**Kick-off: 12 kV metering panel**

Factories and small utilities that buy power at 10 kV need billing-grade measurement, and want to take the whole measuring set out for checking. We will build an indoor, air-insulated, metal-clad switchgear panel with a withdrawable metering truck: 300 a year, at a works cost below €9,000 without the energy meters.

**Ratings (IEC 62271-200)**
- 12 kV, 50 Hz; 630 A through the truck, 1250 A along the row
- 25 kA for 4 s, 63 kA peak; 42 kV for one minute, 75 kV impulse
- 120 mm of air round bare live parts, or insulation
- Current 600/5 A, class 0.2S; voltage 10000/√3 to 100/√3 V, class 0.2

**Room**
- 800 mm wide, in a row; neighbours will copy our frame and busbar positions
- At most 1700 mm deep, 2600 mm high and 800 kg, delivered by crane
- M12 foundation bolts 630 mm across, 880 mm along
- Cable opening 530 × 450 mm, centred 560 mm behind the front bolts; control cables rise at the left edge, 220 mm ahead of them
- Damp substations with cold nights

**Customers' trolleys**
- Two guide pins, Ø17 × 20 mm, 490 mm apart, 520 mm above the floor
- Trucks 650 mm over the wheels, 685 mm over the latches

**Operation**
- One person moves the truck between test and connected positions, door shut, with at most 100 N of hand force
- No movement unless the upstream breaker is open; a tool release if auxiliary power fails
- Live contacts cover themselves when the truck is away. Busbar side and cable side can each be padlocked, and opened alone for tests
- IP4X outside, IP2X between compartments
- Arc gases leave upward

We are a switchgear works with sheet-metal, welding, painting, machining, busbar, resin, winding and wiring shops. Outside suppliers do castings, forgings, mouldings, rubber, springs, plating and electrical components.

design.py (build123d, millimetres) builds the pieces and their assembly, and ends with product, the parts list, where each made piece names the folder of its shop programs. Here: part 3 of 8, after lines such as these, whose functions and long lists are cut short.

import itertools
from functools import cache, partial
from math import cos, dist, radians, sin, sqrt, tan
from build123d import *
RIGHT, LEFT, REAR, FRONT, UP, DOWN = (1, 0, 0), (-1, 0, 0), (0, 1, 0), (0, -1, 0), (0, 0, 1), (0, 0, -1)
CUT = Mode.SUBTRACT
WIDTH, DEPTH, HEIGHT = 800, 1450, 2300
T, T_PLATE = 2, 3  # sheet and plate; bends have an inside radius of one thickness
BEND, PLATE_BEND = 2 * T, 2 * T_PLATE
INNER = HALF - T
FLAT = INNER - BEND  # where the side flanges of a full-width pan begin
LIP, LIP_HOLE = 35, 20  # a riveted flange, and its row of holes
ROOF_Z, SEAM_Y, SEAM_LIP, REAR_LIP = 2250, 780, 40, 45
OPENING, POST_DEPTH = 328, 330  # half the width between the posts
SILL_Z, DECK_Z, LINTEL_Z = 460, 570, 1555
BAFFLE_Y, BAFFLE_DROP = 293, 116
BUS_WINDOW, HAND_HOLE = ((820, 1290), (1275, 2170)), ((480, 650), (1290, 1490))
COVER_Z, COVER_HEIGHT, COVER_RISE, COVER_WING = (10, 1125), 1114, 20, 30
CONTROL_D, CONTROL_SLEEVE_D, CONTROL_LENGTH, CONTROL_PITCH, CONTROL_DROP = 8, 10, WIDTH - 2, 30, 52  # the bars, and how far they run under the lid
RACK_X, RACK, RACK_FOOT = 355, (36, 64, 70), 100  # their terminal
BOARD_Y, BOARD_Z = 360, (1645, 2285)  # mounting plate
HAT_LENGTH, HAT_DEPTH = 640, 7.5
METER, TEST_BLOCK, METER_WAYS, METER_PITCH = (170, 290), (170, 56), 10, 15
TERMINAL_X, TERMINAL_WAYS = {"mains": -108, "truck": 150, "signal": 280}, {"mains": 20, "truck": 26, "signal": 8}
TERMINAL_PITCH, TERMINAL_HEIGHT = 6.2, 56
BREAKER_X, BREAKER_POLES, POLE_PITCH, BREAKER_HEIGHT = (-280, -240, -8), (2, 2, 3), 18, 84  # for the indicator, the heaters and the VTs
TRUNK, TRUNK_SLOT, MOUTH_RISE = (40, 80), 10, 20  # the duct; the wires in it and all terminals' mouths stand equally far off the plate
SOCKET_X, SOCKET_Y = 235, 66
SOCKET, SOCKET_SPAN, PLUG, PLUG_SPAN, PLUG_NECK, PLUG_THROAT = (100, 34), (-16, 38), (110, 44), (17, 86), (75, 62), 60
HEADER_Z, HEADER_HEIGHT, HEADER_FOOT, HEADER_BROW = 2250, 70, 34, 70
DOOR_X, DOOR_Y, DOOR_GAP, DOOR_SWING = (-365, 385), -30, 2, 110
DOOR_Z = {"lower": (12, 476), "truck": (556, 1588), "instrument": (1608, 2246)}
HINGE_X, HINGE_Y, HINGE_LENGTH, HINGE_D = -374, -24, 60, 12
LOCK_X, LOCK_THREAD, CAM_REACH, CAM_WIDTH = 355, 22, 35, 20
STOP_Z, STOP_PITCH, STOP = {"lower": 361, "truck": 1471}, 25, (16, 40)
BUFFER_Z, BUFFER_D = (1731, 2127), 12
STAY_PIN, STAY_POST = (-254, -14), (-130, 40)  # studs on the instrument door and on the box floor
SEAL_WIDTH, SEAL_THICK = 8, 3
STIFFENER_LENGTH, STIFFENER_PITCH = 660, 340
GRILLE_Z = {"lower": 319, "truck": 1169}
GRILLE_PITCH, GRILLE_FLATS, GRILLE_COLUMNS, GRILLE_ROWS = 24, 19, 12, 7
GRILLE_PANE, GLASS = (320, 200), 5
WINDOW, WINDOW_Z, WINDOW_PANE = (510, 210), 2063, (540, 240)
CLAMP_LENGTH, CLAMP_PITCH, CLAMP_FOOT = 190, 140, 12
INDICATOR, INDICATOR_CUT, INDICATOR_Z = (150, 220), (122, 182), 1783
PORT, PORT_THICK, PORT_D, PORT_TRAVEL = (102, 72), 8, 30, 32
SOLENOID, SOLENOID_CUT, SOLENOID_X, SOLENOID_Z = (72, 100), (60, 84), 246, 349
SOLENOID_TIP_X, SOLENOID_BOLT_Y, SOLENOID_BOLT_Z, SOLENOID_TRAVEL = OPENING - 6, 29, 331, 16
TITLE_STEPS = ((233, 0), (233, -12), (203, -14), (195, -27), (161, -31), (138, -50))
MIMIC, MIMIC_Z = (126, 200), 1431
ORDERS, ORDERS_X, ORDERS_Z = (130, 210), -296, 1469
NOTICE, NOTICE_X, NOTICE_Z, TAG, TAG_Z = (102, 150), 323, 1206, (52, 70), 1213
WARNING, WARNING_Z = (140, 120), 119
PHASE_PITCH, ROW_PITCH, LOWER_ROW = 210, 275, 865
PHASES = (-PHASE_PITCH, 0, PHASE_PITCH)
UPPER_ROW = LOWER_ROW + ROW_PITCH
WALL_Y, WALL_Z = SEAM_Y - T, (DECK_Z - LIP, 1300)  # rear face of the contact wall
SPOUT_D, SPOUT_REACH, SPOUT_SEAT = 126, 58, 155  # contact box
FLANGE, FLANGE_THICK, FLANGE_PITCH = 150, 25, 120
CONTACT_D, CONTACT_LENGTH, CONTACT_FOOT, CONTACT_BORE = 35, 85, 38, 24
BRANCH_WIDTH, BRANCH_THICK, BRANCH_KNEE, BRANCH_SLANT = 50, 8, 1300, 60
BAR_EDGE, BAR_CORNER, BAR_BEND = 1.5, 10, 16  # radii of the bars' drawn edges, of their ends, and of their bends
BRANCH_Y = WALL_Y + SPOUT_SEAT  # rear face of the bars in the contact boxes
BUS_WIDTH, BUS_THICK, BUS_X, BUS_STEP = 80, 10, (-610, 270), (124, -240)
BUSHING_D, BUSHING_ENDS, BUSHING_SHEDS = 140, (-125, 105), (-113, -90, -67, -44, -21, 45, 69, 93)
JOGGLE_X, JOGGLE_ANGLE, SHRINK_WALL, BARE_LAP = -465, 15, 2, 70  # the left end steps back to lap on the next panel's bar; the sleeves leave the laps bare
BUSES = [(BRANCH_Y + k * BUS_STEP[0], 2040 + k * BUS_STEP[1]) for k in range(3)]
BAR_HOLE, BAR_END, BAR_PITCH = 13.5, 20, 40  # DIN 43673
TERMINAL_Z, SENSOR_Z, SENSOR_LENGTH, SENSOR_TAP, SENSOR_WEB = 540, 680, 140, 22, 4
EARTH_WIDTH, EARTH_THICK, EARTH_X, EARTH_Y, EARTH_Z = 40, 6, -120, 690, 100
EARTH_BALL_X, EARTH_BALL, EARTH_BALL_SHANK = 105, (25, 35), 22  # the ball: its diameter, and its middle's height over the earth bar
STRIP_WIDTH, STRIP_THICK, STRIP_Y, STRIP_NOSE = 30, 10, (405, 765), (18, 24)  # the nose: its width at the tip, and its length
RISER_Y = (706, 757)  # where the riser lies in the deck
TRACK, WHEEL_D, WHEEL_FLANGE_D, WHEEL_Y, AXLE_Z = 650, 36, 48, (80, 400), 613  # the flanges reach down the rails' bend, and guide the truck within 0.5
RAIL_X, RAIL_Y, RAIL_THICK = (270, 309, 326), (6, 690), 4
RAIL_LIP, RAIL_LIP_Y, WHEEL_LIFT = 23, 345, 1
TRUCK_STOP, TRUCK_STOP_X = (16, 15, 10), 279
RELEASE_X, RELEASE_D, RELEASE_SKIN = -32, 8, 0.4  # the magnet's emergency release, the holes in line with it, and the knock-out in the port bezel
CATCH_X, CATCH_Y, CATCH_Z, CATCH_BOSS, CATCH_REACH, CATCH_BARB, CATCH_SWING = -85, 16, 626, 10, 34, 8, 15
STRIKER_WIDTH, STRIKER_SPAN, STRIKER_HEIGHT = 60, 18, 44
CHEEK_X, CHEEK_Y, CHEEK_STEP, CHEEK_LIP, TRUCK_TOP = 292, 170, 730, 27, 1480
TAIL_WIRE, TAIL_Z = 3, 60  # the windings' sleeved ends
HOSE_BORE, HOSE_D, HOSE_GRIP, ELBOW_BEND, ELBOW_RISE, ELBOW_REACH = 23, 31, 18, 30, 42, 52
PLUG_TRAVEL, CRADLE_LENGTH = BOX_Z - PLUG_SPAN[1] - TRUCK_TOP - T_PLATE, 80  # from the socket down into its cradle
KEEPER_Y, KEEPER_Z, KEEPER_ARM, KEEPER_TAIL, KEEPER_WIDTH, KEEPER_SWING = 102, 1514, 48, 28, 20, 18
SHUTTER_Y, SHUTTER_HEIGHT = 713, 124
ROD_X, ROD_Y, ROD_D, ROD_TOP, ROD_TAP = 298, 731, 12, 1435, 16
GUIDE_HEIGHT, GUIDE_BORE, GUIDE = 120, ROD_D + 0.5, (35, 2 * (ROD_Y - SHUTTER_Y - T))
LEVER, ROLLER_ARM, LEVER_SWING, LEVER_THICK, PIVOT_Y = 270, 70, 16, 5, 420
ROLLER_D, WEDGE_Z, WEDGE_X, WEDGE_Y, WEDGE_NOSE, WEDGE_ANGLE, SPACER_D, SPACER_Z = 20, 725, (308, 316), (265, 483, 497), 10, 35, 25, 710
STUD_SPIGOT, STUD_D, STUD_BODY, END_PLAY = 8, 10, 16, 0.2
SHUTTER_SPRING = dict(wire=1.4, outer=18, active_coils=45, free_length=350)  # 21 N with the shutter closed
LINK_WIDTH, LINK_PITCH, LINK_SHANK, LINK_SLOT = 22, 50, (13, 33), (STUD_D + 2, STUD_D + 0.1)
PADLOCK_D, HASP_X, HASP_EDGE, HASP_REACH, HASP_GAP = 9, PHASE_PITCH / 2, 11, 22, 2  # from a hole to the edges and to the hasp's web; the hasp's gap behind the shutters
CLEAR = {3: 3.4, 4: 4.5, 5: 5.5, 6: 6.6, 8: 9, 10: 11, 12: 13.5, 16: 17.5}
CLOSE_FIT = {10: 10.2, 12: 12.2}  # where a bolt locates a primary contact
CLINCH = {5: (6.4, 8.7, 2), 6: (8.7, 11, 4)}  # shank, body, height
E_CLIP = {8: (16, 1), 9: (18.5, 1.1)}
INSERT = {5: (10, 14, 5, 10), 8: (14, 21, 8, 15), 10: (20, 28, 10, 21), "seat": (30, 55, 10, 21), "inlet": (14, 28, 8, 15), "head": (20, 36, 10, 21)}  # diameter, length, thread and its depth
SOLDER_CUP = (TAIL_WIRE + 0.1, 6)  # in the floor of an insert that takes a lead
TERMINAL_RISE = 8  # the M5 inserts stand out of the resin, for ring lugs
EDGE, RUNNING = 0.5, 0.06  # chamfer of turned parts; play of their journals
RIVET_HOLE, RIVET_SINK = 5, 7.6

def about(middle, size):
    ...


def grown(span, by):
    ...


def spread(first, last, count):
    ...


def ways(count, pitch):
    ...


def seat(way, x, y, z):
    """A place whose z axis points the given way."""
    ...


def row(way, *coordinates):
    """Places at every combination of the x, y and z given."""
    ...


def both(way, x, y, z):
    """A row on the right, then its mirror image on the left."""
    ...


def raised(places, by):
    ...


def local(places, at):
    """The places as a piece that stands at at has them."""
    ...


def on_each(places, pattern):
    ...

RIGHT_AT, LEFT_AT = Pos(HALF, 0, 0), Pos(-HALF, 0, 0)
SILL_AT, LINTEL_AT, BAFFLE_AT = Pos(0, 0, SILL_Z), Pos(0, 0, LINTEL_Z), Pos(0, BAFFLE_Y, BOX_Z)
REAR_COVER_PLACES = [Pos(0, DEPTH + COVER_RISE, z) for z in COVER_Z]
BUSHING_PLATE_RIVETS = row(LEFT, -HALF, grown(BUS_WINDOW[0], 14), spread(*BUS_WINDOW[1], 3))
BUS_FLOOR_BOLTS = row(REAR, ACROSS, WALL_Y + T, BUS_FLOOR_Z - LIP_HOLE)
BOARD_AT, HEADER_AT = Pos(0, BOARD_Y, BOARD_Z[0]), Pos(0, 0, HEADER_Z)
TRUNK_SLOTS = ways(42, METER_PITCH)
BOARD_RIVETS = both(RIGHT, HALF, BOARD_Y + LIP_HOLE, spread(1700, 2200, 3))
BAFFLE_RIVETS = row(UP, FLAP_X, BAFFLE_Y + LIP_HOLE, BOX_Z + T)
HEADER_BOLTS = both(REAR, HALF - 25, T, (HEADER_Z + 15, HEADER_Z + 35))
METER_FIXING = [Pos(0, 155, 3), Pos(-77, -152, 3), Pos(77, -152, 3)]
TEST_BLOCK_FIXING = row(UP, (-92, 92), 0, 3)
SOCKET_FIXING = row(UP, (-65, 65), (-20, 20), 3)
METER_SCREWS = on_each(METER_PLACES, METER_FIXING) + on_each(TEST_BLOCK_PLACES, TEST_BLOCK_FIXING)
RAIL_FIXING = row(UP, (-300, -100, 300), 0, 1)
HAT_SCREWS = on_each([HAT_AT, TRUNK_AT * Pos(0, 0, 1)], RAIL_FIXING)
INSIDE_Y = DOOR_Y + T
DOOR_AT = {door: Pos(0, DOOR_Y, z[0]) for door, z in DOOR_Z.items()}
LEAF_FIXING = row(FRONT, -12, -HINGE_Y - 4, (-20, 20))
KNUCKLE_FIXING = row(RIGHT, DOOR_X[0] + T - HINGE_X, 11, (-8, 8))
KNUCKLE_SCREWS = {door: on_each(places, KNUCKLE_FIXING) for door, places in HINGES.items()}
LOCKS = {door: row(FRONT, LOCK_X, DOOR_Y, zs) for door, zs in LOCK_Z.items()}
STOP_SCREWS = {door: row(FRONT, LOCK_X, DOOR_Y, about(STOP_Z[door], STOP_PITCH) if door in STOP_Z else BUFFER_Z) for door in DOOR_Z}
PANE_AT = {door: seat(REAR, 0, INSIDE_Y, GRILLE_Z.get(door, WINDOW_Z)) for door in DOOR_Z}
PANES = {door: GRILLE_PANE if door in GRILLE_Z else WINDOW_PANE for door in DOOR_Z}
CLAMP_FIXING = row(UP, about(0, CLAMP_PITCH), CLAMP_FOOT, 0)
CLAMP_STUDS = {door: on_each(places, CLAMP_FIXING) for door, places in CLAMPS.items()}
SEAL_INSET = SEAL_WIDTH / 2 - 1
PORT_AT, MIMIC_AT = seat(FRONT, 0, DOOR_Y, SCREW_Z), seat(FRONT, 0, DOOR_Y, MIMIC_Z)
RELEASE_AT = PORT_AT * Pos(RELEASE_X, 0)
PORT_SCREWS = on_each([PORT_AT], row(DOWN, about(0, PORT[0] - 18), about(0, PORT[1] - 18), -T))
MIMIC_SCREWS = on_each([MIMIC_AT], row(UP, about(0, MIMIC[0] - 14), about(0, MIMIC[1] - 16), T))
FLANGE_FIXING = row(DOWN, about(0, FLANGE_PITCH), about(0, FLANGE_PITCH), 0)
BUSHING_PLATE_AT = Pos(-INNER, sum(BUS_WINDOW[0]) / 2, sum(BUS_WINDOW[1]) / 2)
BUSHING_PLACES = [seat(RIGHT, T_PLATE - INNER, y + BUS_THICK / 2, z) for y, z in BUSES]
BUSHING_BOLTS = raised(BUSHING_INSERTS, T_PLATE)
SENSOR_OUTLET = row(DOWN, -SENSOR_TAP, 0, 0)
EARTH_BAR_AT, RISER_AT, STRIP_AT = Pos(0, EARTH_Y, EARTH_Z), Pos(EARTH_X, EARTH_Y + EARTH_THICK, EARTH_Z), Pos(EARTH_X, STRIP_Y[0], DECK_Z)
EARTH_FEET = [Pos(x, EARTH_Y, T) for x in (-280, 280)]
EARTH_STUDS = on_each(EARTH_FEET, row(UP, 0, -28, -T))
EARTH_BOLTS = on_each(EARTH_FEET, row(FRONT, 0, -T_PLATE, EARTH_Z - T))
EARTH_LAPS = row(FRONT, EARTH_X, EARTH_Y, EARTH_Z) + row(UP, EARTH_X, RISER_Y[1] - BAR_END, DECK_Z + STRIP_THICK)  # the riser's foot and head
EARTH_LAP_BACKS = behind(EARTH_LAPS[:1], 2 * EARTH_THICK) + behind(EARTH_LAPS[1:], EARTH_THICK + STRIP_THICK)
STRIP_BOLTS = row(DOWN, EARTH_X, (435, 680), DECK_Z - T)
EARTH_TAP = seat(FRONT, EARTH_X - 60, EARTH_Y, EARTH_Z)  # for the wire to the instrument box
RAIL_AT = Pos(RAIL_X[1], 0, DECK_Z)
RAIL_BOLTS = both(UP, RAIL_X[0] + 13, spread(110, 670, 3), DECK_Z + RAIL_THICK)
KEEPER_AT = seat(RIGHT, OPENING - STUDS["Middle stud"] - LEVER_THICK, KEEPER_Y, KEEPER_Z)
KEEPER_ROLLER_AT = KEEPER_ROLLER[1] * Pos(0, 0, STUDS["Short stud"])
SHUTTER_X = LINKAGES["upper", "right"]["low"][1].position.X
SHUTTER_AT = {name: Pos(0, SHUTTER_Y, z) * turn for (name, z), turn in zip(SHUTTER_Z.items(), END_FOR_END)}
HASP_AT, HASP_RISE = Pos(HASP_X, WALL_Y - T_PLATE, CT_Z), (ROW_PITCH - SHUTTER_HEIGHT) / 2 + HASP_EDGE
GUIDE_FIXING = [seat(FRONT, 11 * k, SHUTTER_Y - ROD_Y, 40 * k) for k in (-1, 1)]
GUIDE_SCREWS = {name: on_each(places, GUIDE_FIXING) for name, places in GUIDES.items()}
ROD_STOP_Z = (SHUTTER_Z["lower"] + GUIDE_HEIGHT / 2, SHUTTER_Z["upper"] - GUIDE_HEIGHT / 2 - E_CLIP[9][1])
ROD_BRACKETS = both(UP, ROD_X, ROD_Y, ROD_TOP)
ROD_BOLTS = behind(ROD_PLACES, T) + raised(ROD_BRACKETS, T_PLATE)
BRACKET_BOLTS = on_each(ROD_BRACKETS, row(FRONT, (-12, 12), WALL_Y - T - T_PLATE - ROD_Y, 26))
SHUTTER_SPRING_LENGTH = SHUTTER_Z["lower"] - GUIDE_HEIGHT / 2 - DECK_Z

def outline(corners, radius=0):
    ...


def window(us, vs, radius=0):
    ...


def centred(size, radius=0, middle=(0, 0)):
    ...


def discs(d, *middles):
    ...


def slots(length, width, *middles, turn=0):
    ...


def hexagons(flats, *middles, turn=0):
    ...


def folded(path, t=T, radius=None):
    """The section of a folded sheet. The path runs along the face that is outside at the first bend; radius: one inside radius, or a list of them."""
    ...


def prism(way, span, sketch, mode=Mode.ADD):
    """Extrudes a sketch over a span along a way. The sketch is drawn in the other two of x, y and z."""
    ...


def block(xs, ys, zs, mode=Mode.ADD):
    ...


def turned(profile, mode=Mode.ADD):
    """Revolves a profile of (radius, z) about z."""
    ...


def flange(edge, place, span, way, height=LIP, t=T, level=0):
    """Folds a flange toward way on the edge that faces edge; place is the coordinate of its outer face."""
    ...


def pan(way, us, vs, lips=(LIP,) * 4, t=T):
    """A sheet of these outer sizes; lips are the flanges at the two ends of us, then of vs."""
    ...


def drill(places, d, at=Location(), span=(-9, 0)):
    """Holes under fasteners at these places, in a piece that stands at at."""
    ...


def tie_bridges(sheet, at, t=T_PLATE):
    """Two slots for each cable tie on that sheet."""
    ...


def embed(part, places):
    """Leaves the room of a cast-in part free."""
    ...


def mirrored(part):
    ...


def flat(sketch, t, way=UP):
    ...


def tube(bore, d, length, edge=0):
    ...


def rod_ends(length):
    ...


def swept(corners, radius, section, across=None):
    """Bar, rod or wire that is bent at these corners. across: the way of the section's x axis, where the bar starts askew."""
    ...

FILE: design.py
def make_control_sleeve():
    return tube(CONTROL_D, CONTROL_SLEEVE_D, CONTROL_LENGTH - RACK[0])


def make_baffle():
    """Closes the gap over the truck in its service position."""
    with BuildPart() as baffle:
        pan(REAR, about(0, 2 * OPENING - 4), (-BAFFLE_DROP, 0), (0, 0, 0, LIP))
        drill(BAFFLE_RIVETS, RIVET_HOLE, BAFFLE_AT)
    return baffle.part


def make_instrument_plate():
    with BuildPart() as plate:
        pan(REAR, (-FLAT, FLAT), (0, BOARD_Z[1] - BOARD_Z[0]), (0, 0, 20, 20))
        for edge in (LEFT, RIGHT):
            flange(edge, INNER * edge[0], (BEND, HEIGHT - LIP - 10 - BOARD_Z[0]), REAR)
        drill(BOARD_RIVETS, RIVET_HOLE, BOARD_AT)
        drill(METER_SCREWS + HAT_SCREWS, 4, BOARD_AT)
        tie_bridges("Instrument plate-1", BOARD_AT)
    return plate.part


def screw_wells(xs, ys, top, d):
    prism(UP, (top - 3, top), discs(d, *itertools.product(xs, ys)), CUT)


def make_energy_meter():
    with BuildPart() as meter:
        prism(UP, (0, 3), centred((METER[0], METER[1] + 36), 8))
        prism(UP, (3, 60), centred(METER, 8))
        prism(UP, (60, 85), window(about(0, METER[0]), (-65, METER[1] / 2), 8))
        prism(UP, (83, 85), centred((110, 55), 3, (0, 20)), CUT)
        screw_wells(ways(METER_WAYS, METER_PITCH), [15 - METER[1] / 2], 60, 8)
        drill(METER_FIXING, CLEAR[4])
    return meter.part


def make_test_block():
    """Its links short the CTs and part the VTs, so that a meter can be changed under load."""
    with BuildPart() as box:
        prism(UP, (0, 3), centred((TEST_BLOCK[0] + 30, TEST_BLOCK[1]), 4))
        prism(UP, (3, 35), centred(TEST_BLOCK, 4))
        screw_wells(ways(METER_WAYS, METER_PITCH), (-18, 0, 18), 35, 8)
        drill(TEST_BLOCK_FIXING, CLEAR[4])
    return box.part


def make_hat_rail():
    """IEC 60715, 35 x 7.5."""
    with BuildPart() as rail:
        half = [(17.5, HAT_DEPTH), (12.5, HAT_DEPTH), (12.5, 1)]
        prism(RIGHT, about(0, HAT_LENGTH), folded(half + [(-y, z) for y, z in reversed(half)], 1, 0.8))
        prism(UP, (0, 1), slots(15, 5.3, *[(x, 0) for x in spread(-300, 300, 25)]), CUT)
    return rail.part


def make_wire_duct():
    width, depth = TRUNK
    with BuildPart() as duct:
        prism(RIGHT, about(0, HAT_LENGTH), window(about(0, width), (0, depth)))
        prism(RIGHT, about(0, HAT_LENGTH), window(about(0, width - 2 * T), (T, depth)), CUT)
        prism(REAR, about(0, width), slots(2 * (depth - 8), TRUNK_SLOT, *[(x, depth) for x in TRUNK_SLOTS], turn=90), CUT)
        drill(raised(RAIL_FIXING, 1), CLEAR[4])
    return duct.part


def make_wire_duct_lid():
    width, depth = TRUNK
    with BuildPart() as lid:
        prism(RIGHT, about(0, HAT_LENGTH), window(about(0, width + 3), (depth - 5, depth + 1.5)))
        prism(RIGHT, about(0, HAT_LENGTH), window(about(0, width), (0, depth)), CUT)
    return lid.part


def rail_device(width, half):
    """A bought device, from half its side view, with the foot that clips on the hat rail."""
    foot = [(0, 0), (17.6, 0), (17.6, -1.1), (16, -1.1), (16, -4)]
    with BuildPart() as device:
        side = foot[1:] + half
        prism(RIGHT, about(0, width), outline(side + [(-y, z) for y, z in reversed(side)]))
    return device.part


def terminal_row(count):
    length, half = count * TERMINAL_PITCH, TERMINAL_HEIGHT / 2
    with BuildPart() as strip:
        add(rail_device(length, [(half, -4), (half, 26), (16, 26), (12, 40)]))
        add(rail_device(length + 16, [(22, -4), (22, 24)]))
        screw_wells(ways(count, TERMINAL_PITCH), (-8, 8), 40, 4.5)
    return strip.part


def make_terminal_strip():
    return terminal_row(TERMINAL_WAYS["mains"])


def make_truck_strip():
    return terminal_row(TERMINAL_WAYS["truck"])


def make_signal_strip():
    return terminal_row(TERMINAL_WAYS["signal"])


def miniature_breaker(poles):
    half = BREAKER_HEIGHT / 2
    with BuildPart() as breaker:
        add(rail_device(poles * POLE_PITCH, [(half, -4), (half, 44), (22.5, 44), (22.5, 64), (6, 64), (4, 72)]))
        screw_wells(ways(poles, POLE_PITCH), about(0, BREAKER_HEIGHT - 20), 44, 8)
    return breaker.part


def make_circuit_breaker():
    return miniature_breaker(BREAKER_POLES[0])


def make_vt_breaker():
    return miniature_breaker(BREAKER_POLES[2])


def make_secondary_socket():
    with BuildPart() as socket:
        prism(UP, (0, 3), centred((146, 56), 5))
        prism(UP, SOCKET_SPAN, centred(SOCKET, 3))
        drill(SOCKET_FIXING, CLEAR[4])
    return socket.part


def make_secondary_plug():
    """Its skirt slides over the socket; the keeper catches the pin on its end."""
    half, (reach, axis) = PLUG[0] / 2, PLUG_NECK
    with BuildPart() as plug:
        prism(UP, PLUG_SPAN, centred(PLUG, 6))
        fillet(plug.edges().group_by(Axis.Z)[-1], 4)
        for x in about(0, CRADLE_LENGTH + 4 + 2 * END_PLAY):  # grip ribs
            prism(UP, (axis - 20, PLUG_SPAN[1] - 10), centred((4, PLUG[1] + 2 * T_PLATE), 1, (x, 0)))
        prism(LEFT, (half - 6, reach), discs(HOSE_D + 7, (0, axis)))
        prism(LEFT, (reach - PLUG_THROAT, reach), discs(HOSE_D, (0, axis)), CUT)
        prism(RIGHT, (half, KEEPER_AT.position.X + LEVER_THICK + 1 - SOCKET_X), discs(8, (-12, 27)))
        prism(UP, (PLUG_SPAN[0], SOCKET_SPAN[1]), centred([size + 2 * END_PLAY for size in SOCKET], 3), CUT)
    return plug.part


def make_plug_cradle():
    """The pulled plug rides out in it. Its end is a cam, which holds the keeper off in the test position only."""
    half, end = PLUG[1] / 2 + END_PLAY + T_PLATE, KEEPER_ROLLER_AT.position.X - 1 - SOCKET_X
    crest, top, foot = about(KEEPER_Y - KEEPER_ARM - SOCKET_Y, 8), KEEPER_Z - ROLLER_D / 2 - TRUCK_TOP, PLATE_BEND + 2
    trough, cam = about(0, CRADLE_LENGTH), (crest[0] - 18, crest[1] + 32)
    with BuildPart() as cradle:
        block((trough[0], end - PLATE_BEND), about(0, 2 * (half - PLATE_BEND)), (0, T_PLATE))
        block((trough[1] + 4, end - PLATE_BEND), cam, (0, T_PLATE))
        for edge in (FRONT, REAR):
            flange(edge, half * edge[1], trough, UP, 20, T_PLATE)
        flange(RIGHT, end, cam, UP, foot, T_PLATE)
        prism(RIGHT, (end - T_PLATE, end), outline([(cam[0], foot), (cam[1], foot), (crest[1], top), (crest[0], top)]))
    return cradle.part

def make_plug_keeper():
    """Its weight swings the hook under the plug's pin as the truck leaves the test position, so that no CT is opened under load."""
    edge = KEEPER_WIDTH / 2
    nose, tail = -KEEPER_ARM - edge, KEEPER_TAIL + edge
    with BuildPart() as keeper:
        prism(UP, (0, LEVER_THICK), outline([(nose, -edge), (tail, -edge), (tail, edge), (12, edge), (12, 58), (-17, 58), (-17, 48), (-4, 44), (-4, edge), (nose, edge)], 4))
        prism(UP, (0, LEVER_THICK), discs(STUD_D), CUT)
        prism(UP, (0, LEVER_THICK), discs(STUD_SPIGOT, (-KEEPER_ARM, 0)), CUT)
    return keeper.part


HEADER_SECTION = [(0, 0), (-HEADER_FOOT, 0), (-HEADER_BROW, HEADER_HEIGHT), (0, HEADER_HEIGHT)]


def make_header():
    with BuildPart() as header:
        prism(RIGHT, (-INNER, INNER), folded(HEADER_SECTION))
    return header.part


@cache
def make_right_header_cap():
    with BuildPart() as cap:
        with BuildSketch(Plane.YZ) as end:
            Polygon(*[(min(y, -BEND), z) for y, z in reversed(HEADER_SECTION)], align=None)
            fillet(end.vertices().sort_by(Axis.X)[:2], BEND)
        extrude(amount=T, dir=LEFT)
        flange(REAR, 0, (BEND, HEADER_HEIGHT - BEND), LEFT, SEAM_LIP)
        drill(HEADER_BOLTS, CLINCH[6][0], RIGHT_AT * HEADER_AT)
    return cap.part


def make_left_header_cap():
    return mirrored(make_right_header_cap())


# ---------------------------------------------------------------- Doors


def door_leaf(door):
    """A pan whose flanges meet corner to corner, with the holes for its hinges, locks, stops and grille."""
    at, height, depth = DOOR_AT[door], DOOR_Z[door][1] - DOOR_Z[door][0], -DOOR_Y - DOOR_GAP
    with BuildPart() as leaf:
        pan(REAR, DOOR_X, (0, height), (depth,) * 4)
        for x in (DOOR_X[0], DOOR_X[1] - T):
            block((x, x + T), (BEND, depth), grown((0, height), -T - 0.2))
        for z in (0, height - T):
            block(grown(DOOR_X, -T - 0.2), (BEND, depth), (z, z + T))
        drill(KNUCKLE_SCREWS[door], CLEAR[5], at)
        drill(LOCKS[door], LOCK_THREAD + 0.4, at)
        drill(STOP_SCREWS[door], CLEAR[4], at)
        if door in GRILLE_Z:
            lowest = GRILLE_Z[door] - DOOR_Z[door][0] - GRILLE_PITCH * (GRILLE_ROWS - 1) / 2
            counts = [GRILLE_COLUMNS - r % 2 for r in range(GRILLE_ROWS)]
            holes = [(GRILLE_PITCH * (k - (n - 1) / 2), lowest + GRILLE_PITCH * r) for r, n in enumerate(counts) for k in range(n)]
            prism(REAR, (0, T), hexagons(GRILLE_FLATS, *holes, turn=90), CUT)
    return leaf.part


def make_lower_door():
    with BuildPart() as door:
        add(door_leaf("lower"))
        prism(REAR, (0, T), centred(SOLENOID_CUT, 2, (SOLENOID_X, SOLENOID_Z - DOOR_Z["lower"][0])), CUT)
    return door.part


def make_truck_door():
    with BuildPart() as door:
        add(door_leaf("truck"))
        drill([PORT_AT], PORT_D, DOOR_AT["truck"])
        drill([RELEASE_AT], RELEASE_D, DOOR_AT["truck"])
        drill(PORT_SCREWS, CLEAR[3], DOOR_AT["truck"])
        drill(MIMIC_SCREWS, 3, DOOR_AT["truck"])
    return door.part


def make_instrument_door():
    with BuildPart() as door:
        add(door_leaf("instrument"))
        prism(REAR, (0, T), centred(WINDOW, 2, (0, WINDOW_Z - DOOR_Z["instrument"][0])), CUT)
        prism(REAR, (0, T), centred(INDICATOR_CUT, 1, (0, INDICATOR_Z - DOOR_Z["instrument"][0])), CUT)
    return door.part


STIFFENER_PLACES = on_each([Pos(0, INSIDE_Y, GRILLE_Z["truck"])] + on_each(REAR_COVER_PLACES, [Pos(0, -T, COVER_HEIGHT / 2) * Rot(0, 0, 180)]), row(UP, 0, 0, about(0, STIFFENER_PITCH)))


def make_door_stiffener():
    """Two are spot-welded across the truck door and each rear cover, and take an arc's pressure to the edges that are held."""
    with BuildPart() as hat:
        half = [(0, 35), (0, 18), (16, 18)]
        prism(RIGHT, about(0, STIFFENER_LENGTH), folded(half + [(y, -z) for y, z in reversed(half)]))
    return hat.part


def make_catch_striker():
    """A bridge, spot-welded to the truck door on both sides; the catch's barb rises into it."""
    reach = CATCH_Y - CATCH_REACH + T - INSIDE_Y
    half = [(STRIKER_WIDTH / 2, 0), (STRIKER_SPAN / 2, 0), (STRIKER_SPAN / 2, reach)]
    with BuildPart() as bridge:
        prism(UP, (0, STRIKER_HEIGHT), folded(half + [(-x, y) for x, y in reversed(half)]))
    return bridge.part


def seal(width, height):
    return flat(centred((width, height)), SEAL_THICK, FRONT)


def make_cross_seal():
    return seal(DOOR_X[1] - DOOR_X[0] - 2 * SEAL_INSET - SEAL_WIDTH, SEAL_WIDTH)


def side_seal(door):
    return seal(SEAL_WIDTH, DOOR_Z[door][1] - DOOR_Z[door][0] - 2 * SEAL_INSET + SEAL_WIDTH)


def make_lower_seal():
    return side_seal("lower")


def make_truck_seal():
    return side_seal("truck")


def make_instrument_seal():
    return side_seal("instrument")


def make_grille_pane():
    return flat(centred(GRILLE_PANE, 3), GLASS)


def make_meter_pane():
    return flat(centred(WINDOW_PANE, 3), GLASS)


def pane_frame(door):
    """Spot-welded inside the door, it locates the pane and carries the studs."""
    with BuildPart() as frame:
        prism(UP, (0, T), centred([size + 4 * CLAMP_FOOT for size in PANES[door]], 5))
        prism(UP, (0, T), centred([size + 1 for size in PANES[door]], 2), CUT)
        drill(CLAMP_STUDS[door], 4, PANE_AT[door], (0, T))
    return frame.part


def make_grille_frame():
    return pane_frame("truck")


def make_window_frame():
    return pane_frame("instrument")


def make_pane_clamp():
    with BuildPart() as clamp:
        prism(RIGHT, about(0, CLAMP_LENGTH), folded([(CLAMP_FOOT + 8, T), (5, T), (0.5, GLASS), (-10, GLASS)], 1))
        drill(CLAMP_FIXING, CLEAR[4], span=(0, GLASS))
    return clamp.part


def make_hinge_leaf():
    """The frame's half, with the pin."""
    length, middle = about(0, HINGE_LENGTH), about(0, HINGE_LENGTH / 2)
    with BuildPart() as leaf:
        prism(UP, length, discs(HINGE_D))
        block((-3, 2), (0, -HINGE_Y), length)
        prism(UP, middle, discs(HINGE_D + 0.6), CUT)
        prism(UP, middle, discs(6))
        prism(REAR, (-HINGE_Y - 4, -HINGE_Y), window((-22, 7), length, 3))
        drill(LEAF_FIXING, CLEAR[5])
    return leaf.part


def make_hinge_knuckle():
    """The door's half; its nose meets the leaf when the door is wide open."""
    length, face = (-HINGE_LENGTH / 4, HINGE_LENGTH / 4 - END_PLAY), DOOR_X[0] - HINGE_X
    with BuildPart() as knuckle:
        prism(UP, length, discs(HINGE_D))
        block((2.5, face), (-2, 17), length)
        prism(UP, length, Rot(0, 0, DOOR_SWING) * window((-5.5, -3), (0, 9)))
        prism(UP, length, discs(6.1), CUT)
        drill(KNUCKLE_FIXING, 5)
    return knuckle.part


def make_stay_bracket():
    wall = INSIDE_Y - STAY_PIN[1]
    with BuildPart() as bracket:
        prism(RIGHT, about(0, 50), folded([(wall, -16), (wall, 0), (10, 0)]))
        prism(DOWN, (0, T), discs(STUD_SPIGOT), CUT)
    return bracket.part


def make_door_stay():
    """The end of its slot meets the stud on the floor when the instrument door is wide open."""
    hinge = Vector(HINGE_X, HINGE_Y)
    shut, wide = ((hinge + (Vector(STAY_PIN) - hinge).rotate(Axis.Z, -angle) - Vector(STAY_POST)).length for angle in (0, DOOR_SWING))
    with BuildPart() as stay:
        prism(UP, (0, LEVER_THICK), slots(wide + LINK_WIDTH, LINK_WIDTH, (wide / 2, 0)))
        prism(UP, (0, LEVER_THICK), slots(wide - shut + 4 + STUD_D, STUD_D + 2 * END_PLAY, ((wide + shut - 4) / 2, 0)), CUT)
        prism(UP, (0, LEVER_THICK), discs(STUD_D), CUT)
    return stay.part


LOCK_GRIP = T - DOOR_Y  # from the door's face to the cam


def make_lock_housing():
    with BuildPart() as housing:
        end = 4 - LOCK_GRIP
        turned([(9, 5), (13.5, 5), (16, 2), (16, 0), (LOCK_THREAD / 2, 0), (LOCK_THREAD / 2, end), (6, end), (6, -8), (9, -8)])
    return housing.part


def make_lock_nut():
    with BuildPart() as nut:
        prism(UP, (0, 5), hexagons(27))
        prism(UP, (0, 5), discs(LOCK_THREAD), CUT)
    return nut.part


def make_lock_insert():
    """Turned by a double-bit key."""
    with BuildPart() as insert:
        turned([(0, 4), (2.5, 4), (2.5, -3), (8.9, -3), (8.9, -8), (5.95, -8), (5.95, 3.9 - LOCK_GRIP), (8, 3.9 - LOCK_GRIP), (8, -LOCK_GRIP), (0, -LOCK_GRIP)])
        prism(UP, (-3, 3), centred((2, 12)))
        prism(DOWN, (LOCK_GRIP, LOCK_GRIP + 4), centred((8, 8)))
    return insert.part


def make_lock_cam():
    """A quarter turn clockwise takes it behind the post's face."""
    length = CAM_REACH + CAM_WIDTH / 2
    with BuildPart() as cam:
        prism(DOWN, (LOCK_GRIP, LOCK_GRIP + 4), slots(length, CAM_WIDTH, (0, CAM_REACH - length / 2), turn=90))
        prism(DOWN, (LOCK_GRIP + 4, LOCK_GRIP + 8), hexagons(13))  # with its captive screw
        prism(DOWN, (LOCK_GRIP, LOCK_GRIP + 4), centred((8, 8)), CUT)
    return cam.part


def make_door_stop():
    with BuildPart() as stop:
        prism(UP, (0, -INSIDE_Y), centred(STOP))
        prism(UP, (0, -INSIDE_Y), discs(4, *[(0, y) for y in about(0, STOP_PITCH)]), CUT)
    return stop.part


def make_door_buffer():
    return tube(4, BUFFER_D, -INSIDE_Y)


PORT_COVER, PORT_MOUTH, PORT_TAP, KNOB_X, KNOB_D = (PORT_D + 3, PORT_D + 6), PORT_D + 6, 4.8, -10, 6
PORT_POCKET = centred((PORT_COVER[0] + PORT_TRAVEL, PORT_COVER[1] + 2 * END_PLAY), 3.5, (PORT_TRAVEL / 2, 0))
PORT_SLOT = (PORT_TRAVEL + KNOB_D + 1, KNOB_D + 1, (PORT_TRAVEL / 2 + KNOB_X, 0))


def make_port_bezel():
    """A knock-out seals the way to the blocking magnet's emergency release."""
    with BuildPart() as bezel:
        prism(UP, (0, PORT_THICK), centred(PORT, 3))
        turned([(0, 0), (PORT_D / 2, 0), (PORT_D / 2, PORT_THICK - (PORT_MOUTH - PORT_D) / 2), (PORT_MOUTH / 2, PORT_THICK), (0, PORT_THICK)], CUT)
        prism(UP, (0, T + END_PLAY), PORT_POCKET, CUT)
        prism(UP, (0, PORT_THICK), slots(*PORT_SLOT), CUT)
        drill(PORT_SCREWS, 3, PORT_AT, (-T - PORT_TAP, 0))
        drill([RELEASE_AT], RELEASE_D, PORT_AT, (0, PORT_THICK - RELEASE_SKIN))
    return bezel.part


def make_port_cover():
    with BuildPart() as cover:
        prism(UP, (0, T), centred(PORT_COVER, 4))
        prism(UP, (T, PORT_THICK + T), discs(KNOB_D, (KNOB_X, 0)))
    return cover.part


def make_title_plate():
    return flat(outline([*TITLE_STEPS, *[(-x, z) for x, z in reversed(TITLE_STEPS)]]), T)


def make_mimic_plate():
    with BuildPart() as plate:
        prism(UP, (0, T), centred(MIMIC, 3))
        drill(MIMIC_SCREWS, CLEAR[3], MIMIC_AT)
    return plate.part


def make_instruction_plate():
    return flat(centred(ORDERS, 2), 1)


def make_notice_plate():
    return flat(centred(NOTICE, 2), 1)


def make_asset_tag():
    return flat(centred(TAG, 2), 1)


def make_warning_plate():
    return flat(outline([(-WARNING[0] / 2, 0), (WARNING[0] / 2, 0), (0, WARNING[1])], 5), 1)


INDICATOR_FACE, INDICATOR_DEPTH, INDICATOR_LEDGE = (118, 160), 70, (-50, -35)


def make_indicator_case():
    with BuildPart() as case:
        prism(UP, (0, 8), centred(INDICATOR, 3))
        chamfer(case.edges().group_by(Axis.Z)[-1], 1.5)
        prism(DOWN, (0, INDICATOR_DEPTH), centred([size - 0.5 for size in INDICATOR_CUT], 2))
        prism(DOWN, (INDICATOR_DEPTH, INDICATOR_DEPTH + 16), window(INDICATOR_LEDGE, about(0, 160)))  # its terminals
        prism(UP, (6, 8), centred((INDICATOR_FACE[0], INDICATOR[1] - 32)), CUT)
        prism(UP, (6, 7.5), discs(9, *[(x, -80) for x in spread(-39, 39, 4)]))
    return case.part


def make_indicator_face():
    return flat(centred(INDICATOR_FACE), 1)


def make_indicator_clamp():
    """Draws the bezel against the door from behind."""
    with BuildPart() as frame:
        prism(DOWN, (T, T + 10), centred([size + 14 for size in INDICATOR_CUT], 3))
        prism(DOWN, (T, T + 10), centred([size - 0.5 for size in INDICATOR_CUT], 2), CUT)
    return frame.part


BOLT_LINE = (SOLENOID_BOLT_Z - SOLENOID_Z, DOOR_Y - SOLENOID_BOLT_Y)  # in the solenoid lock's own y and z
KNOB_SLOT = ((-4, 4 + SOLENOID_TRAVEL), about(BOLT_LINE[0], 8.2))
FACE_SLOT = (about(0, 2 * SOLENOID_TRAVEL + 10), about(BOLT_LINE[0], 9))
SOLENOID_FACE, BUTTON_AT, LAMP_AT = (60, 88), (-13, 13), (16, 19)


def make_solenoid_case():
    with BuildPart() as case:
        end = OPENING - 12 - SOLENOID_X
        prism(DOWN, (T, 10 - BOLT_LINE[1]), window((-SOLENOID[0] / 2, end), about(0, SOLENOID[1]), 3))
        prism(RIGHT, (-10, end), discs(10.1, BOLT_LINE), CUT)
        block(*KNOB_SLOT, (BOLT_LINE[1], 0), CUT)
    return case.part


def make_solenoid_bolt():
    with BuildPart() as bolt:
        prism(RIGHT, (-8, SOLENOID_TIP_X - SOLENOID_X), discs(10, BOLT_LINE))
        prism(UP, (BOLT_LINE[1], 16), centred((8, 8), 1, (0, BOLT_LINE[0])))
    return bolt.part


def make_solenoid_bezel():
    with BuildPart() as bezel:
        prism(UP, (0, 4), centred(SOLENOID, 2))
        prism(UP, (2.5, 4), centred(SOLENOID_FACE), CUT)
        prism(UP, (2.5, 6), discs(6, LAMP_AT))
        prism(DOWN, (0, T), centred([size - END_PLAY for size in SOLENOID_CUT], 2))
        block(*FACE_SLOT, (-T, 4), CUT)
    return bezel.part


def make_solenoid_face():
    with BuildPart() as face:
        prism(UP, (2.5, 3.5), centred(SOLENOID_FACE))
        prism(UP, (0, 4), discs(6, LAMP_AT), CUT)
        block(*FACE_SLOT, (0, 4), CUT)
    return face.part


def make_solenoid_button():
    with BuildPart() as button:
        prism(UP, (3.5, 9), discs(14, BUTTON_AT))
        fillet(button.edges().group_by(Axis.Z)[-1], 2)
    return button.part


# ---------------------------------------------------------------- Fixed primary circuit and earthing


def insert_waist(size):
    return about(-INSERT[size][1] / 2, 4)


@cache
def insert_body(size):
    """The resin fills its waist and its knurl, and anchors it."""
    r, length = INSERT[size][0] / 2, INSERT[size][1]
    waist = insert_waist(size)
    with BuildPart() as body:
        turned([(0, 0), (r, 0), (r, waist[1]), (r - 1, waist[1]), (r - 1, waist[0]), (r, waist[0]), (r, 1 - length), (r - 1, -length), (0, -length)])
    return body.part


@cache
def cupped_body(size):
    """A lead is soldered into its floor before the resin is cast."""
    (d, depth), floor = SOLDER_CUP, -INSERT[size][1]
    with BuildPart() as body:
        add(insert_body(size))
        prism(UP, (floor, floor + depth + EDGE), discs(d), CUT)
    return body.part


def cast_insert(size, body=insert_body, rise=0):
    d, _, screw, depth = INSERT[size]
    with BuildPart() as insert:
        add(body(size))
        if rise:
            prism(UP, (0, rise), discs(d))
        drill([Pos(0, 0, rise)], screw, span=(-depth, 0))
    return insert.part


def make_seat_insert():
    return cast_insert("seat")


def make_insert_m5():
    return cast_insert(5, cupped_body, TERMINAL_RISE)


def make_insert_m8():
    return cast_insert(8)


def make_insert_m10():
    return cast_insert(10)


def make_inlet_insert():
    return cast_insert("inlet", cupped_body)


def make_head_insert():
    return cast_insert("head", cupped_body)


def sheds(core, rim, places):
    """Points of a turned profile: creepage ribs on a core of that radius."""
    return [point for z in places for point in ((core, z - 5), (rim - 1, z - 2.5), (rim, z - 1), (rim, z + 1), (rim - 1, z + 2.5), (core, z + 5))]


def make_contact_box():
    """Its spout passes through the contact wall; the bar leaves by the chimney."""
    r, floor, end, bar = SPOUT_D / 2, SPOUT_SEAT + 3, SPOUT_SEAT + INSERT["seat"][1] + 8, SPOUT_SEAT - BRANCH_THICK / 2
    with BuildPart() as box:
        turned([(0, -SPOUT_REACH), (r - 3, -SPOUT_REACH), (r - 1, 2 - SPOUT_REACH), (r, 0), (r - 3, FLANGE_THICK), *sheds(r - 3, r + 8, (50, 75, 100)), (r - 7, end - 12), (r - 19, end), (0, end)])
        prism(UP, (0, FLANGE_THICK), centred((FLANGE, FLANGE), 15))
        prism(REAR, (0, 115), centred((BRANCH_WIDTH + 24, 34), 10, (0, bar)))
        turned([(0, -SPOUT_REACH), (r - 6, -SPOUT_REACH), (r - 8, 2 - SPOUT_REACH), (r - 16, floor - 5), (r - 21, floor), (0, floor)], CUT)
        prism(REAR, (0, 115), centred((BRANCH_WIDTH + 6, 14), 2, (0, bar)), CUT)
        embed(insert_body(8), FLANGE_FIXING)
        embed(insert_body("seat"), [seat(DOWN, 0, 0, SPOUT_SEAT)])
    return box.part


def make_fixed_contact():
    """Fixed contact 35 for 630 A."""
    with BuildPart() as contact:
        prism(UP, (0, CONTACT_LENGTH), discs(CONTACT_D))
        fillet(contact.edges().group_by(Axis.Z)[-1], 5)
        chamfer(contact.edges().group_by(Axis.Z)[0], EDGE)
        prism(UP, (0, CONTACT_FOOT), discs(CLOSE_FIT[10]), CUT)
        prism(UP, (CONTACT_FOOT, CONTACT_LENGTH), discs(CONTACT_BORE), CUT)
    return contact.part


def branch_line(phase):
    """The middle of the bar, from the upper contact box up to its busbar."""
    y, z = BUSES[phase][0] - BRANCH_Y, BUSES[phase][1] - UPPER_ROW
    knee, middle = BRANCH_KNEE - UPPER_ROW, -BRANCH_THICK / 2
    crank = [(0, middle, knee), (0, middle + y, knee + y / tan(radians(BRANCH_SLANT)))]
    return [(0, middle, -BRANCH_WIDTH / 2), *crank * bool(y), (0, middle + y, z + BUS_WIDTH / 2)]


def branch_holes(phase):
    return {CLEAR[10]: row(REAR, 0, 0, 0), BAR_HOLE: row(REAR, 0, BUSES[phase][0] - BRANCH_Y, about(BUSES[phase][1] - UPPER_ROW, BAR_PITCH))}


def bar_holes(holes, thickness):
    for d, places in holes.items():
        drill(places, d, span=(-thickness, 0))


def branch(phase):
    with BuildPart() as bar:
        add(swept(branch_line(phase), BAR_BEND, centred((BRANCH_WIDTH, BRANCH_THICK), BAR_EDGE)))
        bar_holes(branch_holes(phase), BRANCH_THICK)
    return bar.part


def make_branch_bar_a():
    return branch(0)


def make_branch_bar_b():
    return branch(1)


def make_branch_bar_c():
    return branch(2)


BUS_LINE = [(x, y * BUS_THICK, 0) for x, y in ((BUS_X[0], 1.5), (JOGGLE_X, 1.5), (JOGGLE_X + BUS_THICK / tan(radians(JOGGLE_ANGLE)), 0.5), (BUS_X[1], 0.5))]
BUS_HOLES = row(REAR, sorted({*grown(BUS_X, -BAR_END), *grown(BUS_X, -BAR_END - BAR_PITCH), *PHASES}), 2 * BUS_THICK, about(0, BAR_PITCH))


def make_busbar():
    """Both ends are DIN 43673 bar ends 80, one panel's width apart. One drilling serves all three phases; the third branch shares two of the lap's bolts."""
    with BuildPart() as bar:
        add(swept(BUS_LINE, BAR_BEND, centred((BUS_THICK, BUS_WIDTH), BAR_EDGE)))
        prism(REAR, about(BUS_THICK, 3 * BUS_THICK), window(BUS_X, about(0, BUS_WIDTH + 1), BAR_CORNER), Mode.INTERSECT)
        drill(BUS_HOLES, BAR_HOLE, span=(-2 * BUS_THICK, 0))
    return bar.part


def shrunk_on(line, section):
    """Heat-shrink sleeve, as it lies on a bar of that section."""
    with BuildSketch() as wall:
        add(centred([size + 2 * SHRINK_WALL for size in section], BAR_EDGE + SHRINK_WALL))
        add(centred(section, BAR_EDGE), mode=CUT)
    return swept(line, BAR_BEND, wall.sketch)


def make_branch_sleeve(phase):
    """From inside the contact box's chimney up to the lap."""
    foot, *knees, head = map(Vector, branch_line(phase))
    return shrunk_on([foot + (0, 0, BARE_LAP), *knees, head - (0, 0, BUS_WIDTH + 10)], (BRANCH_WIDTH, BRANCH_THICK))


def make_bushing_sleeve(phase):
    """From the left end's lap through the wall bushing to the branch."""
    start, *knees, end = BUS_LINE
    return shrunk_on([(BUS_X[0] + BUS_WIDTH + 5, *start[1:]), *knees, (PHASES[phase] - BARE_LAP / 2, *end[1:])], (BUS_THICK, BUS_WIDTH))


def make_busbar_sleeve(phase):
    """From the branch to the right end's lap."""
    return shrunk_on([(x, *BUS_LINE[-1][1:]) for x in (PHASES[phase] + BARE_LAP / 2, BUS_X[1] - BUS_WIDTH - 5)], (BUS_THICK, BUS_WIDTH))


CABLE_BAR_Z = (TERMINAL_Z - LOWER_ROW, BRANCH_WIDTH / 2)
CABLE_BAR_HOLES = {CLEAR[10]: row(REAR, 0, 0, (0, SENSOR_Z - LOWER_ROW)), BAR_HOLE: row(REAR, 0, 0, about(CABLE_BAR_Z[0] + BAR_END + BAR_PITCH / 2, BAR_PITCH))}


def make_cable_bar():
    """Its lower end is a DIN 43673 bar end 50, for the cable lug."""
    with BuildPart() as bar:
        prism(UP, CABLE_BAR_Z, window(about(0, BRANCH_WIDTH), (-BRANCH_THICK, 0), BAR_EDGE))
        prism(FRONT, (0, BRANCH_THICK), window(about(0, BRANCH_WIDTH + 1), CABLE_BAR_Z, BAR_CORNER), Mode.INTERSECT)
        bar_holes(CABLE_BAR_HOLES, BRANCH_THICK)
    return bar.part


def make_bushing_plate():
    with BuildPart() as plate:
        prism(RIGHT, (0, T_PLATE), centred([span[1] - span[0] + 48 for span in BUS_WINDOW], 5))
        drill(BUSHING_PLACES, BUSHING_D + 2, BUSHING_PLATE_AT)
        drill(BUSHING_BOLTS, CLEAR[8], BUSHING_PLATE_AT)
        drill(BUSHING_PLATE_RIVETS, RIVET_HOLE, BUSHING_PLATE_AT)
    return plate.part


def make_wall_bushing():
    """It keeps the bare laps 125 from the plate through air, and 240 along its sheds."""
    r, ends = BUSHING_D / 2, BUSHING_ENDS
    core, bore = r - 16, r - 23
    with BuildPart() as bushing:
        turned([(0, 0), (bore - 1, 0), (bore, ends[0]), (core, ends[0]), *sheds(core, r, BUSHING_SHEDS), (core, ends[1]), (bore, ends[1]), (bore - 1, FLANGE_THICK), (0, FLANGE_THICK)])
        prism(UP, (0, FLANGE_THICK), centred((FLANGE, FLANGE), 15))
        prism(UP, (0, FLANGE_THICK), centred([size + 2 * SHRINK_WALL + 1 for size in (BUS_THICK, BUS_WIDTH)], 3), CUT)
        embed(insert_body(8), FLANGE_FIXING)
    return bushing.part


def make_sensor_capacitor():
    """One lead is soldered into the live insert, the other into the signal terminal."""
    foot, head, seated = INSERT[10][1] + 14, SENSOR_LENGTH - INSERT["head"][1], SOLDER_CUP[1]
    with BuildPart() as stack:
        prism(UP, (foot, head), discs(16))
        prism(UP, (head, head + seated), discs(TAIL_WIRE))
        add(swept([(0, 0, foot), (0, 0, foot - 8), (-SENSOR_TAP, 0, foot - 8), (-SENSOR_TAP, 0, INSERT[5][1] - seated)], 4, discs(TAIL_WIRE)))
    return stack.part


def make_sensor_post():
    """Holds the cable bar, and couples its voltage to the live indicator."""
    with BuildPart() as insulator:
        turned([(0, 0), (36, 0), (36, 14), (28, 20), *sheds(28, 42, spread(34, 122, 5)), (26, SENSOR_LENGTH), (0, SENSOR_LENGTH)])
        for size, end in zip((10, "head"), rod_ends(SENSOR_LENGTH)):
            embed(insert_body(size), [end])
        embed(insert_body(5), SENSOR_OUTLET)
        add(make_sensor_capacitor(), mode=CUT)
    return insulator.part


EARTH_BAR_HOLES = {
    BAR_HOLE: row(FRONT, (EARTH_X, EARTH_BALL_X), 0, 0) + both(FRONT, FLAT - BAR_END, 0, 0) + both(FRONT, FLAT - BAR_END - BAR_PITCH, 0, 0),
    CLEAR[8]: row(FRONT, [foot.position.X for foot in EARTH_FEET], 0, 0),
}


def make_earth_bar():
    """Both ends are DIN 43673 bar ends 40, for the links to the next panels."""
    with BuildPart() as bar:
        prism(REAR, (0, EARTH_THICK), centred((2 * FLAT, EARTH_WIDTH)))
        bar_holes(EARTH_BAR_HOLES, EARTH_THICK)
        drill([EARTH_TAP], 6, EARTH_BAR_AT)
    return bar.part


def make_earth_foot():
    with BuildPart() as foot:
        prism(RIGHT, about(0, 40), folded([(-45, 0), (0, 0), (0, EARTH_Z + EARTH_WIDTH / 2 - T)], T_PLATE))
        drill(EARTH_BOLTS, CLEAR[8], EARTH_FEET[0])
        drill(EARTH_STUDS, CLEAR[6], EARTH_FEET[0], (0, 9))
    return foot.part


RISER_TOP = DECK_Z - EARTH_THICK / 2 - EARTH_Z
RISER_LINE = [(0, EARTH_THICK / 2, -BAR_END), (0, EARTH_THICK / 2, RISER_TOP), (0, RISER_Y[1] - EARTH_Y - EARTH_THICK, RISER_TOP)]
RISER_HOLES = {BAR_HOLE: local(EARTH_LAP_BACKS, RISER_AT)}


def make_earth_riser():
    with BuildPart() as riser:
        add(swept(RISER_LINE, BAR_BEND, centred((EARTH_WIDTH, EARTH_THICK))))
        bar_holes(RISER_HOLES, EARTH_THICK)
    return riser.part


def make_earth_strip():
    """Its tapered nose spreads the jaws of the truck's shoe before the test position; they grip its edges from there to the service position."""
    half = [(STRIP_NOSE[0] / 2, 0), (STRIP_WIDTH / 2, STRIP_NOSE[1]), (STRIP_WIDTH / 2, STRIP_Y[1] - STRIP_Y[0])]
    with BuildPart() as strip:
        prism(UP, (0, STRIP_THICK), outline(half + [(-x, y) for x, y in reversed(half)]))
        drill(STRIP_BOLTS, 6, STRIP_AT, (-T - STRIP_THICK, 0))
        drill(EARTH_LAPS, BAR_HOLE, STRIP_AT, (-STRIP_THICK, 0))
    return strip.part


# ---------------------------------------------------------------- Rails and shutters


@cache
def make_right_rail():
    """Behind the post its lip lies over the rear wheel, so that the push on the contacts can't tip the truck."""
    foot, web, edge = (x - RAIL_X[1] for x in RAIL_X)
    tread, lip = grown(about(AXLE_Z - DECK_Z + WHEEL_LIFT / 2, WHEEL_D + WHEEL_LIFT), RAIL_THICK)
    wall = edge + 2 * RAIL_THICK
    with BuildPart() as rail:
        prism(REAR, RAIL_Y, folded([(foot, 0), (web, 0), (web, tread), (edge, tread)], RAIL_THICK))
        prism(REAR, (RAIL_LIP_Y, RAIL_Y[1]), folded([(edge - RAIL_THICK, tread), (wall, tread), (wall, lip), (wall - RAIL_LIP, lip)], RAIL_THICK))
        drill(RAIL_BOLTS, CLEAR[8], RAIL_AT)
    return rail.part


def make_left_rail():
    return mirrored(make_right_rail())


def make_truck_stop():
    """One under each end of the latch beam meets one on each rail, where the tongues face their slots. The rails are tightened with the truck latched."""
    return flat(centred(TRUCK_STOP), TRUCK_STOP[2])


def make_shutter():
    """Shut, a hole near its inner edge faces one of the hasp, and takes a padlock."""
    with BuildPart() as shutter:
        pan(REAR, (-SHUTTER_X, SHUTTER_X), (-SHUTTER_HEIGHT / 2, SHUTTER_HEIGHT / 2 - BEND), (32, 32, 0, 0))
        flange(UP, SHUTTER_HEIGHT / 2, about(0, 2 * (SHUTTER_X - BEND)), FRONT, 14, level=-T)
        drill(both(FRONT, HASP_X, 0, HASP_EDGE - SHUTTER_HEIGHT / 2), PADLOCK_D)
        drill(both(RIGHT, SHUTTER_X, ROD_Y - SHUTTER_Y, about(0, LINK_PITCH)), STUD_SPIGOT)
        drill(GUIDE_SCREWS["upper"], CLEAR[5], SHUTTER_AT["upper"])
    return shutter.part

def make_shutter_hasp():
    """Spot-welded to the contact wall. Each shutter is locked alone to one of its ears, by a shackle that lies across the travel."""
    front, ear = SHUTTER_Y + T + HASP_GAP - HASP_AT.position.Y, about(HASP_RISE, 2 * HASP_EDGE)
    with BuildPart() as hasp:
        prism(UP, (-ear[1], ear[1]), folded([(-HASP_EDGE, 0), (HASP_REACH, 0), (HASP_REACH, front), (-HASP_EDGE, front)], T_PLATE))
        prism(REAR, (front, front + T_PLATE), window((-HASP_REACH, PADLOCK_D / 2 + 1), (-ear[0], ear[0]), T_PLATE), CUT)
        drill(row(FRONT, 0, front, (-HASP_RISE, HASP_RISE)), PADLOCK_D)
        drill(BUS_FLOOR_BOLTS, CLEAR[8], HASP_AT)
    return hasp.part


def make_shutter_guide():
    with BuildPart() as guide:
        prism(UP, about(0, GUIDE_HEIGHT), centred(GUIDE))
        prism(UP, about(0, GUIDE_HEIGHT), discs(GUIDE_BORE), CUT)
        drill(GUIDE_FIXING, 5, span=(-T - ROD_TAP, 0))
    return guide.part


ROD_GROOVES = [(z - DECK_Z, z - DECK_Z + E_CLIP[9][1] + 0.05) for z in ROD_STOP_Z]


def make_guide_rod():
    length = ROD_TOP - DECK_Z
    with BuildPart() as rod:
        prism(UP, (0, length), discs(ROD_D))
        for groove in ROD_GROOVES:
            revolve(Plane.XZ * window((4.5, ROD_D), groove), Axis.Z, mode=CUT)
        drill(rod_ends(length), 6, span=(-ROD_TAP, 0))
    return rod.part


def make_rod_bracket():
    wall = WALL_Y - T - ROD_Y
    with BuildPart() as bracket:
        prism(RIGHT, about(0, 46), folded([(-11, 0), (wall, 0), (wall, 40)], T_PLATE))
        drill(ROD_BOLTS + BRACKET_BOLTS, CLEAR[6], ROD_BRACKETS[0])
    return bracket.part


def coil(spring, length):
    return tube(spring["outer"] - 2 * spring["wire"], spring["outer"], length)


def make_shutter_spring():
    return coil(SHUTTER_SPRING, SHUTTER_SPRING_LENGTH)
